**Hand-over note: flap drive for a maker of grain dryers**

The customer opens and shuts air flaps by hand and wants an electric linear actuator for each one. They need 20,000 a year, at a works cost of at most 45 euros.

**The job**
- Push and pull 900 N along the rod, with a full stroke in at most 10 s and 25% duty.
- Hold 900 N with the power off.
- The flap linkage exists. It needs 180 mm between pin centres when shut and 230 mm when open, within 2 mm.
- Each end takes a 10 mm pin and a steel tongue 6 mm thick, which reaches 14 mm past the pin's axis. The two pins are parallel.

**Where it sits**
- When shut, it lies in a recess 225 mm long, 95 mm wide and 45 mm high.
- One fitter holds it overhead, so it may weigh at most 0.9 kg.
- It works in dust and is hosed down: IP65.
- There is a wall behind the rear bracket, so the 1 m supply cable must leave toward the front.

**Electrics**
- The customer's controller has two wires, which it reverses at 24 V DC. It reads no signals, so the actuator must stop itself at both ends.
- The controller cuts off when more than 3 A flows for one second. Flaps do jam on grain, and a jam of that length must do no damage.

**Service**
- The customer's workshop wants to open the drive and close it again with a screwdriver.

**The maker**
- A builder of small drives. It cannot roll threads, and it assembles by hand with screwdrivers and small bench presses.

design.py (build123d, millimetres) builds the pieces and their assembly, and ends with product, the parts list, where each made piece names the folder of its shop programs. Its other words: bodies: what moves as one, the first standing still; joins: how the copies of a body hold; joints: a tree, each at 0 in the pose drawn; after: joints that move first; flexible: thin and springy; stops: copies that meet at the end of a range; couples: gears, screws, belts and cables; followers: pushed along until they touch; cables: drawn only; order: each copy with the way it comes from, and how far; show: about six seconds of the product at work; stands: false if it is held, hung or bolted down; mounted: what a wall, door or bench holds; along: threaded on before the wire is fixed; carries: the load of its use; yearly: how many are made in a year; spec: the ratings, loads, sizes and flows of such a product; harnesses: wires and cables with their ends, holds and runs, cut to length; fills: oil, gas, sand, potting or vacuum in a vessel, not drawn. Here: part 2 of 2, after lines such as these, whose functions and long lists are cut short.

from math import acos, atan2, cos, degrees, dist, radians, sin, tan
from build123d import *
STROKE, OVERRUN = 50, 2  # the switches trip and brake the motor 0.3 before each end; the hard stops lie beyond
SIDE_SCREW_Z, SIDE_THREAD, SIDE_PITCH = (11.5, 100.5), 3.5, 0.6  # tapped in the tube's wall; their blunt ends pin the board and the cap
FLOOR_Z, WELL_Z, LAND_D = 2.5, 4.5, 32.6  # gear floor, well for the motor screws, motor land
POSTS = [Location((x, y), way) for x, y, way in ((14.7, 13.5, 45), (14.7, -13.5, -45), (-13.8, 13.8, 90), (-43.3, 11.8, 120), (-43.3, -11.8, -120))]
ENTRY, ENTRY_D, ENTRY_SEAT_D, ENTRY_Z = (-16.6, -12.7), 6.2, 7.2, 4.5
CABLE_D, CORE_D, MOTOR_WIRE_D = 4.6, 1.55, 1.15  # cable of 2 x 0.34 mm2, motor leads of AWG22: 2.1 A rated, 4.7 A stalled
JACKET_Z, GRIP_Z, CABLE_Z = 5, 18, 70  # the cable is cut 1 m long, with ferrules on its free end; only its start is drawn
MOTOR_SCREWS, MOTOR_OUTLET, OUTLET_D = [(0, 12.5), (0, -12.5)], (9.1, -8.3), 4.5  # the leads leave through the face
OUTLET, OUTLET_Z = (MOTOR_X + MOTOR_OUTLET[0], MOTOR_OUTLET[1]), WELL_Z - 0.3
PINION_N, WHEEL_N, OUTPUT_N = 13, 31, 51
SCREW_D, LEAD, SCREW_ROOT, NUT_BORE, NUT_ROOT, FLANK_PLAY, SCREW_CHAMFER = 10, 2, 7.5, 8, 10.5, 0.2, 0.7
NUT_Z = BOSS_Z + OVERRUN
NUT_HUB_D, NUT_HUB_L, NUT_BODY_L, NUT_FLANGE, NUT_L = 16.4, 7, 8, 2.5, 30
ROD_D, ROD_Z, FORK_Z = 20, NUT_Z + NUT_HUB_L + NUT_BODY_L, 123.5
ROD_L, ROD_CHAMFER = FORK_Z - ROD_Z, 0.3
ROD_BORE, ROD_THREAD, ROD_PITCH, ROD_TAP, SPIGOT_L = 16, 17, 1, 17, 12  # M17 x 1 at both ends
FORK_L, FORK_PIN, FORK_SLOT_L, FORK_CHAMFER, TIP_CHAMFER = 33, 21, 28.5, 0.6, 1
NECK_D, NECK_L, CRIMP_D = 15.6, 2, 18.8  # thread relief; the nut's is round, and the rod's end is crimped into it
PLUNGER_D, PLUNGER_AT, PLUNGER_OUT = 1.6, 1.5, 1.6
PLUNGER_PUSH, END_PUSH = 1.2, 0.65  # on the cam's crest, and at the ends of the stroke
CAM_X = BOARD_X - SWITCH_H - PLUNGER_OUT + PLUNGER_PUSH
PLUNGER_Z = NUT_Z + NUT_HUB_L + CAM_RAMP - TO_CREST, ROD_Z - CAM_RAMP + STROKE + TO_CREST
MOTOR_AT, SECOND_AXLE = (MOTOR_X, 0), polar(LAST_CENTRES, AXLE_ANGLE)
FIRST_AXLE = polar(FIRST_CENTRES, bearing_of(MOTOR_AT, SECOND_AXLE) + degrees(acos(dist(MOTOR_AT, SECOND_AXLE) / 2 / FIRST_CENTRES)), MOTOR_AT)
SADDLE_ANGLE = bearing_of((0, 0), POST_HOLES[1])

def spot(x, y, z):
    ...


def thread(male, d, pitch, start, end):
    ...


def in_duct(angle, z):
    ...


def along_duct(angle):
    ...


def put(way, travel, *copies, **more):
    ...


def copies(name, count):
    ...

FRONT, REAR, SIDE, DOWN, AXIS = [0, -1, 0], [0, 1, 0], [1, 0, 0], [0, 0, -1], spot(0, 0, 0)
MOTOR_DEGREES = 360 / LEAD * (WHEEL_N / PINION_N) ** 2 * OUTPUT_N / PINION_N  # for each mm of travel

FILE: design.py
MOTOR = "brushed DC motor 36 x 73, 24 V, 2.1 A, 60 mN m at 4000 rpm, 25% duty, stall 140 mN m at 4.7 A, self-resetting thermal cut-out, can and end cap sealed to IP65, two AWG22 PTFE leads 65 long at the drive end, flatted shaft"
BEARING = "double-row angular contact ball bearing 30/8-2RS, 8 x 22 x 11, 25 deg, C 5.2 kN, C0 2.65 kN (3.5 kN of thrust either way)"
SWITCH = "sealed changeover microswitch 13.3 x 6.5 x 5.3, 3 A 30 V DC, long-stroke plunger for sliding cams, trips within 0.5 of its 1.6 of travel, PCB pins clipped"
FORCE, AMPS = 1000, 2.1
LEADS_Z, CORES_Z = FLOOR_Z - MOTOR_WIRE_D / 2, FLOOR_Z - MOTOR_WIRE_D - CORE_D / 2  # the motor's leads lie on the duct's floor, the cable's cores on them

product = {
    "name": "Electric linear actuator",
    "yearly": 20000,
    "pieces": {
        "Gear housing": {"folder": "housing", "material": "aluminium A380", "finish": "#b4b4b4 paint"},
        "Rear cover": {"folder": "cover", "material": "aluminium A380", "finish": "#b4b4b4 paint"},
        "Gasket": {"folder": "gasket", "material": "rubber NBR", "finish": "black rubber"},
        "Guide tube": {"folder": "tube", "material": "aluminium 6063-T6", "finish": "anodised aluminium"},
        "Rear seal": {"folder": "rear_seal", "material": "rubber NBR", "finish": "black rubber"},
        "Lead guard": {"folder": "guard", "material": "PA6-GF30", "finish": "black plastic"},
        "Cable grommet": {"folder": "grommet", "material": "TPE", "finish": "black rubber"},
        "Front cap": {"folder": "cap", "material": "PA6-GF30", "finish": "black plastic"},
        "Wiper": {"folder": "wiper", "material": "TPU", "finish": "#0d3f78 plastic"},
        "Motor collar": {"folder": "collar", "material": "TPU", "finish": "#0a5cb8 plastic"},
        "Push rod": {"folder": "rod", "material": "stainless steel 304", "finish": "stainless steel", "threads": [thread(False, ROD_THREAD, ROD_PITCH, 0, ROD_TAP), thread(False, ROD_THREAD, ROD_PITCH, ROD_L, ROD_L - ROD_TAP)]},
        "Front fork": {"folder": "fork", "material": "aluminium 6061-T6", "finish": "aluminium", "threads": [thread(True, ROD_THREAD, ROD_PITCH, -NECK_L, -SPIGOT_L)]},
        "Lead screw": {"folder": "lead_screw", "material": "steel C45", "finish": "steel"},
        "Drive nut": {"folder": "nut", "material": "acetal (POM)", "finish": "white plastic", "threads": [thread(True, ROD_THREAD, ROD_PITCH, ROD_Z - NUT_Z + NECK_L, NUT_L)]},
        "Tip guide": {"folder": "tip_guide", "material": "acetal (POM)", "finish": "white plastic"},
        "Pinion": {"folder": "pinion", "material": "steel C45", "finish": "steel"},
        "Compound gear": {"folder": "compound_gear", "material": "sintered steel", "finish": "steel"},
        "Output gear": {"folder": "output_gear", "material": "sintered steel", "finish": "steel"},
        "Limit board": {"folder": "board", "material": "FR4", "finish": "green"},
        "Insulating strip": {"folder": "strip", "material": "PET", "finish": "white plastic"},
        "Motor": {"bought": MOTOR, "material": "steel", "finish": "zinc steel", "grams": 300, "threads": [{"male": False, "d": 3, "pitch": 0.5, "from": [x, y, 0], "to": [x, y, 6]} for x, y in MOTOR_SCREWS]},
        "Motor shaft": {"bought": MOTOR, "material": "steel", "finish": "steel", "grams": 1.2},
        "Limit switch": {"bought": SWITCH, "material": "pbt", "finish": "black plastic", "grams": 0.5},
        "Switch plunger": {"bought": SWITCH, "material": "pbt", "finish": "red plastic", "grams": 0.01},
        "Bearing inner ring": {"bought": BEARING, "material": "bearing steel 100Cr6", "finish": "ground steel", "grams": 6},
        "Bearing outer ring": {"bought": BEARING, "material": "bearing steel 100Cr6", "finish": "ground steel", "grams": 14},
        "Front seal": {"bought": "O-ring 30 x 1.8, nitrile, 70 Shore A", "material": "rubber NBR", "finish": "black rubber", "grams": 0.3},
        "Circlip": {"bought": "bore circlip DIN 472 22 x 1, groove 23 x 1.1", "material": "spring steel", "finish": "blackened spring steel", "grams": 1, "flexible": True},
        "Gear pin": {"bought": "hardened dowel pin 3 m6 x 20, steel, ISO 8734", "material": "hardened steel, 60 HRC", "finish": "ground steel", "grams": 1.1},
        "Thrust washer": {"bought": "shim ring 3 x 6 x 0.5, steel, DIN 988", "material": "steel", "finish": "steel", "grams": 0.1},
        "Tip washer": {"bought": "large or penny washer ISO7093 M4, 12 x 1, zinc steel", "material": "steel", "finish": "zinc steel", "grams": 0.8},
        "Gear washer": {"bought": "ISO7089 M6"},
        "Lock nut": {"bought": "ISO4035 M6"},
        "Tip screw": {"bought": "pan head screw M4 x 8, cross recess, steel 8.8, zinc plated", "material": "steel", "finish": "zinc steel", "grams": 1.8, "threads": [thread(True, 4, 0.7, 0, -8)]},
        "Side screw": {"bought": "pan head screw M3.5 x 6, cross recess, stainless A2, ISO 7045", "material": "stainless steel 304", "finish": "stainless steel", "grams": 1, "threads": [thread(True, SIDE_THREAD, SIDE_PITCH, 0, -6)]},
        "Tube screw": {"bought": "TAPPING 2.9x16"},
        "Motor screw": {"bought": "ISO7045 M3x8"},
        "Guard screw": {"bought": "ISO7045 M3x6"},
        "Cover screw": {"bought": "sealing screw M3 x 12, pan head with a captive nitrile ring under it, cross recess, stainless A2-70", "material": "stainless steel 304", "finish": "stainless steel", "grams": 1, "threads": [thread(True, 3, 0.5, 0, -12)]},
    },
    "bodies": {
        "frame": ["Gear housing-1"],
        "rotor": ["Motor shaft-1", "Pinion-1"],
        "first gear": ["Compound gear-1"],
        "second gear": ["Compound gear-2"],
        "spindle": ["Lead screw-1", "Output gear-1", "Gear washer-1", "Lock nut-1", "Tip guide-1", "Tip washer-1", "Tip screw-1", "Bearing inner ring-1"],  # the tip guide is free to turn on its seat
        "rod": ["Drive nut-1", "Push rod-1", "Front fork-1"],
        "rear plunger": ["Switch plunger-1"],
        "front plunger": ["Switch plunger-2"],
    },
    "joins": [
        ["Pinion-1", "Motor shaft-1", "glue"],  # driven by the flat and seated at its end, with retaining compound
        ["Cable grommet-1", "Gear housing-1", "snap"],
        ["Wiper-1", "Front cap-1", "snap"],
        ["Push rod-1", "Drive nut-1", "crimp"],
        ["Front fork-1", "Push rod-1", "glue"],  # threaded, turned until the pin holes are parallel, and set with thread locker
        *[[fastener, "Lead screw-1", "glue"] for fastener in ("Tip screw-1", "Lock nut-1")],  # thread locker
        *[[screw, "Motor-1", "glue"] for screw in copies("Motor screw", 2)],  # thread locker
        *[[screw, "Guide tube-1", "glue"] for screw in copies("Side screw", 2)],  # sealant on the thread and under the head
        *[[pin, "Gear housing-1", "press"] for pin in copies("Gear pin", 2)],
        *[[switch, "Limit board-1", "solder"] for switch in copies("Limit switch", 2)],
    ],
    "joints": [
        {"name": "motor", "type": "hinge", "on": "frame", "moves": "rotor", "at": spot(*MOTOR_AT, 0), "axis": FRONT, "range": [-OVERRUN * MOTOR_DEGREES, (STROKE + OVERRUN) * MOTOR_DEGREES]},
        {"name": "first gear", "type": "hinge", "on": "frame", "moves": "first gear", "at": spot(*FIRST_AXLE, 0), "axis": FRONT},
        {"name": "second gear", "type": "hinge", "on": "frame", "moves": "second gear", "at": spot(*SECOND_AXLE, 0), "axis": FRONT},
        {"name": "screw", "type": "hinge", "on": "frame", "moves": "spindle", "at": AXIS, "axis": FRONT},
        {"name": "stroke", "type": "slide", "on": "frame", "moves": "rod", "at": spot(0, 0, ROD_Z), "axis": FRONT, "range": [-OVERRUN, STROKE + OVERRUN]},
        {"name": "rear switch", "type": "slide", "on": "frame", "moves": "rear plunger", "at": spot(CAM_X, 0, PLUNGER_Z[0]), "axis": SIDE, "range": [-END_PUSH, PLUNGER_OUT - END_PUSH]},
        {"name": "front switch", "type": "slide", "on": "frame", "moves": "front plunger", "at": spot(CAM_X, 0, PLUNGER_Z[1]), "axis": SIDE, "range": [0, PLUNGER_OUT]},
    ],
    "couples": [
        {"follows": "first gear", "drive": "motor", "ratio": -PINION_N / WHEEL_N, "between": ["Compound gear-1", "Pinion-1"]},
        {"follows": "second gear", "drive": "first gear", "ratio": -PINION_N / WHEEL_N, "between": ["Compound gear-2", "Compound gear-1"]},
        {"follows": "screw", "drive": "second gear", "ratio": -PINION_N / OUTPUT_N, "between": ["Output gear-1", "Compound gear-2"]},
        {"follows": "stroke", "drive": "screw", "ratio": -LEAD / 360, "between": ["Drive nut-1", "Lead screw-1"]},
    ],
    "followers": [
        {"joint": "rear switch", "between": ["Switch plunger-1", "Drive nut-1"], "toward": -1},
        {"joint": "front switch", "between": ["Switch plunger-2", "Drive nut-1"], "toward": -1},
    ],
    "stops": [
        {"joint": "stroke", "at": -OVERRUN, "between": ["Drive nut-1", "Gear housing-1"]},
        {"joint": "stroke", "at": STROKE + OVERRUN, "between": ["Drive nut-1", "Tip guide-1"]},
    ],
    "order": [
        {"put": ["Gear housing-1"]},
        put(REAR, 25, *copies("Gear pin", 2)),
        {"group": "spindle", "steps": [{"put": ["Lead screw-1"]}, put(REAR, 45, "Bearing inner ring-1", "Bearing outer ring-1")]},
        put(REAR, 115, "@spindle"),
        put(REAR, 30, "Circlip-1"),
        put(FRONT, 84, "Drive nut-1", lead=LEAD, at=AXIS),
        put(FRONT, 10, "Tip guide-1"),
        put(FRONT, 5, "Tip washer-1"),
        put(FRONT, 12, "Tip screw-1"),
        put(FRONT, 80, "Push rod-1"),
        put(FRONT, 120, "Rear seal-1"),
        {"group": "board", "steps": [
            {"put": ["Limit board-1"]},
            put([-1, 0, 0], 10, "Limit switch-1", "Switch plunger-1"),
            put([-1, 0, 0], 10, "Limit switch-2", "Switch plunger-2")]},
        {"group": "tube", "steps": [{"put": ["Guide tube-1"]}, put(REAR, 95, "@board"), put(REAR, 95, "Insulating strip-1")]},
        put(FRONT, 135, "@tube"),  # the rear plunger rides over the cam
        put(REAR, 30, *copies("Tube screw", 2)),
        {"group": "cap", "steps": [{"put": ["Front cap-1"]}, put(FRONT, 10, "Wiper-1"), put(REAR, 15, "Front seal-1")]},
        put(FRONT, 30, "@cap"),
        put(SIDE, 12, *copies("Side screw", 2)),
        put(FRONT, 15, "Front fork-1"),
        {"group": "motor", "steps": [{"put": ["Motor-1", "Motor shaft-1"]}, put(REAR, 10, "Pinion-1"), put(REAR, 20, "Motor collar-1")]},
        put(FRONT, 160, "@motor"),  # its leads go through their hole first
        put(REAR, 20, *copies("Motor screw", 2)),
        put(REAR, 30, "Cable grommet-1"),  # drawn in by its cable, free end first; the four wires are then trimmed, soldered and pressed into their duct
        put(REAR, 25, "Lead guard-1"),
        put(REAR, 15, "Guard screw-1"),
        put(REAR, 25, "Thrust washer-1", "Thrust washer-3"),
        put(REAR, 25, "Compound gear-1"),
        put(REAR, 25, "Compound gear-2"),
        put(REAR, 15, "Thrust washer-2", "Thrust washer-4"),
        put(REAR, 30, "Output gear-1"),
        put(REAR, 12, "Gear washer-1"),
        put(REAR, 12, "Lock nut-1"),
        put(REAR, 25, "Gasket-1"),
        put(REAR, 25, "Rear cover-1"),
        put(REAR, 40, *copies("Cover screw", len(POSTS))),
    ],
    "show": [
        {"move": {"motor": STROKE * MOTOR_DEGREES}, "seconds": 3, "steady": True},
        {"move": {"motor": 0}, "seconds": 3, "steady": True},
    ],
    "harnesses": [  # no wire crosses a joint; the switches are soldered to the board
        {"name": "Motor leads", "after": "Cable grommet-1",  # laid first: the saddle clamps them under the cable's cores
         "ends": {"motor": {"on": "Motor-1", "by": "lead", "at": spot(*OUTLET, OUTLET_Z), "out": REAR, "row": DOWN, "pitch": MOTOR_WIRE_D},
                  "J2": {"board": "Limit board-1", "ref": "J2"}},
         "runs": [{"via": ["motor", 56, spot(-22, -9.8, 0.6), spot(-16, -10.2, 1), *[in_duct(angle, LEADS_Z) for angle in range(-130, -20, 20)], "J2"], "dressed": True}],
         "wires": [["MOTOR", "motor.1", "J2.1", "AWG22 PTFE red", AMPS], ["SUPPLY_B", "motor.2", "J2.2", "AWG22 PTFE black", AMPS]]},
        {"name": "Supply cable", "after": "Cable grommet-1",  # plus on brown extends the rod
         "ends": {"supply": {"by": "open", "at": spot(*ENTRY, CABLE_Z), "out": REAR},
                  "jacket": {"on": "Cable grommet-1", "by": "strip", "at": spot(*ENTRY, JACKET_Z), "along": REAR, "row": DOWN, "pitch": CORE_D},
                  "J1": {"board": "Limit board-1", "ref": "J1"}},
         "holds": {"grommet": {"by": "Cable grommet-1", "at": spot(*ENTRY, GRIP_Z), "along": REAR},
                   "saddle": {"by": "Lead guard-1", "at": in_duct(SADDLE_ANGLE, CORES_Z), "along": along_duct(SADDLE_ANGLE), "after": "Lead guard-1"}},
         "runs": [["supply", CABLE_Z - GRIP_Z, "grommet", GRIP_Z - JACKET_Z, "jacket"],
                  {"via": ["jacket", 32, spot(-11, -13.6, 0.3), in_duct(-90, CORES_Z), in_duct(-70, CORES_Z), "saddle", 16, spot(12.6, -3.6, -1.8), "J1"], "dressed": True}],
         "cables": [{"kind": "2x0.34 PUR cable", "d": CABLE_D, "from": "supply", "to": "jacket",
                     "cores": [["SUPPLY_A", "1", "1", "brown", AMPS], ["SUPPLY_B", "2", "2", "blue", AMPS]]}],
         "wires": [["SUPPLY_A", "jacket.1", "J1.1", "0.34 mm2 brown", AMPS], ["SUPPLY_B", "jacket.2", "J1.2", "0.34 mm2 blue", AMPS]]},
    ],
    "fills": [{"in": "Rear cover-1", "of": "lithium grease", "litres": 0.004}, {"in": "Push rod-1", "of": "lithium grease", "litres": 0.002}],  # on gears, pins, screw, nut and seals
    "carries": [{"on": ["Front fork-1"], "newtons": FORCE, "way": REAR}],
    "spec": {
        "size": [84, 203, 40], "grams": 740, "volts": 24, "watts": 50, "ip": 65,
        "work": [{"drive": "motor", "by": "motor", "out": "stroke", "travel": STROKE, "newtons": FORCE, "rated": 60}],
        "loads": [{"on": "Front fork-1", "newtons": FORCE, "way": way, "at": spot(0, 0, FORK_Z + FORK_PIN)} for way in (FRONT, REAR)],
        "mates": [["Front fork-1", "clevis pin 10"], ["Rear cover-1", "clevis pin 10"]],
    },
    "stands": False,
    "mounted": ["Rear cover-1"],  # in use it hangs on pins through both forks
}
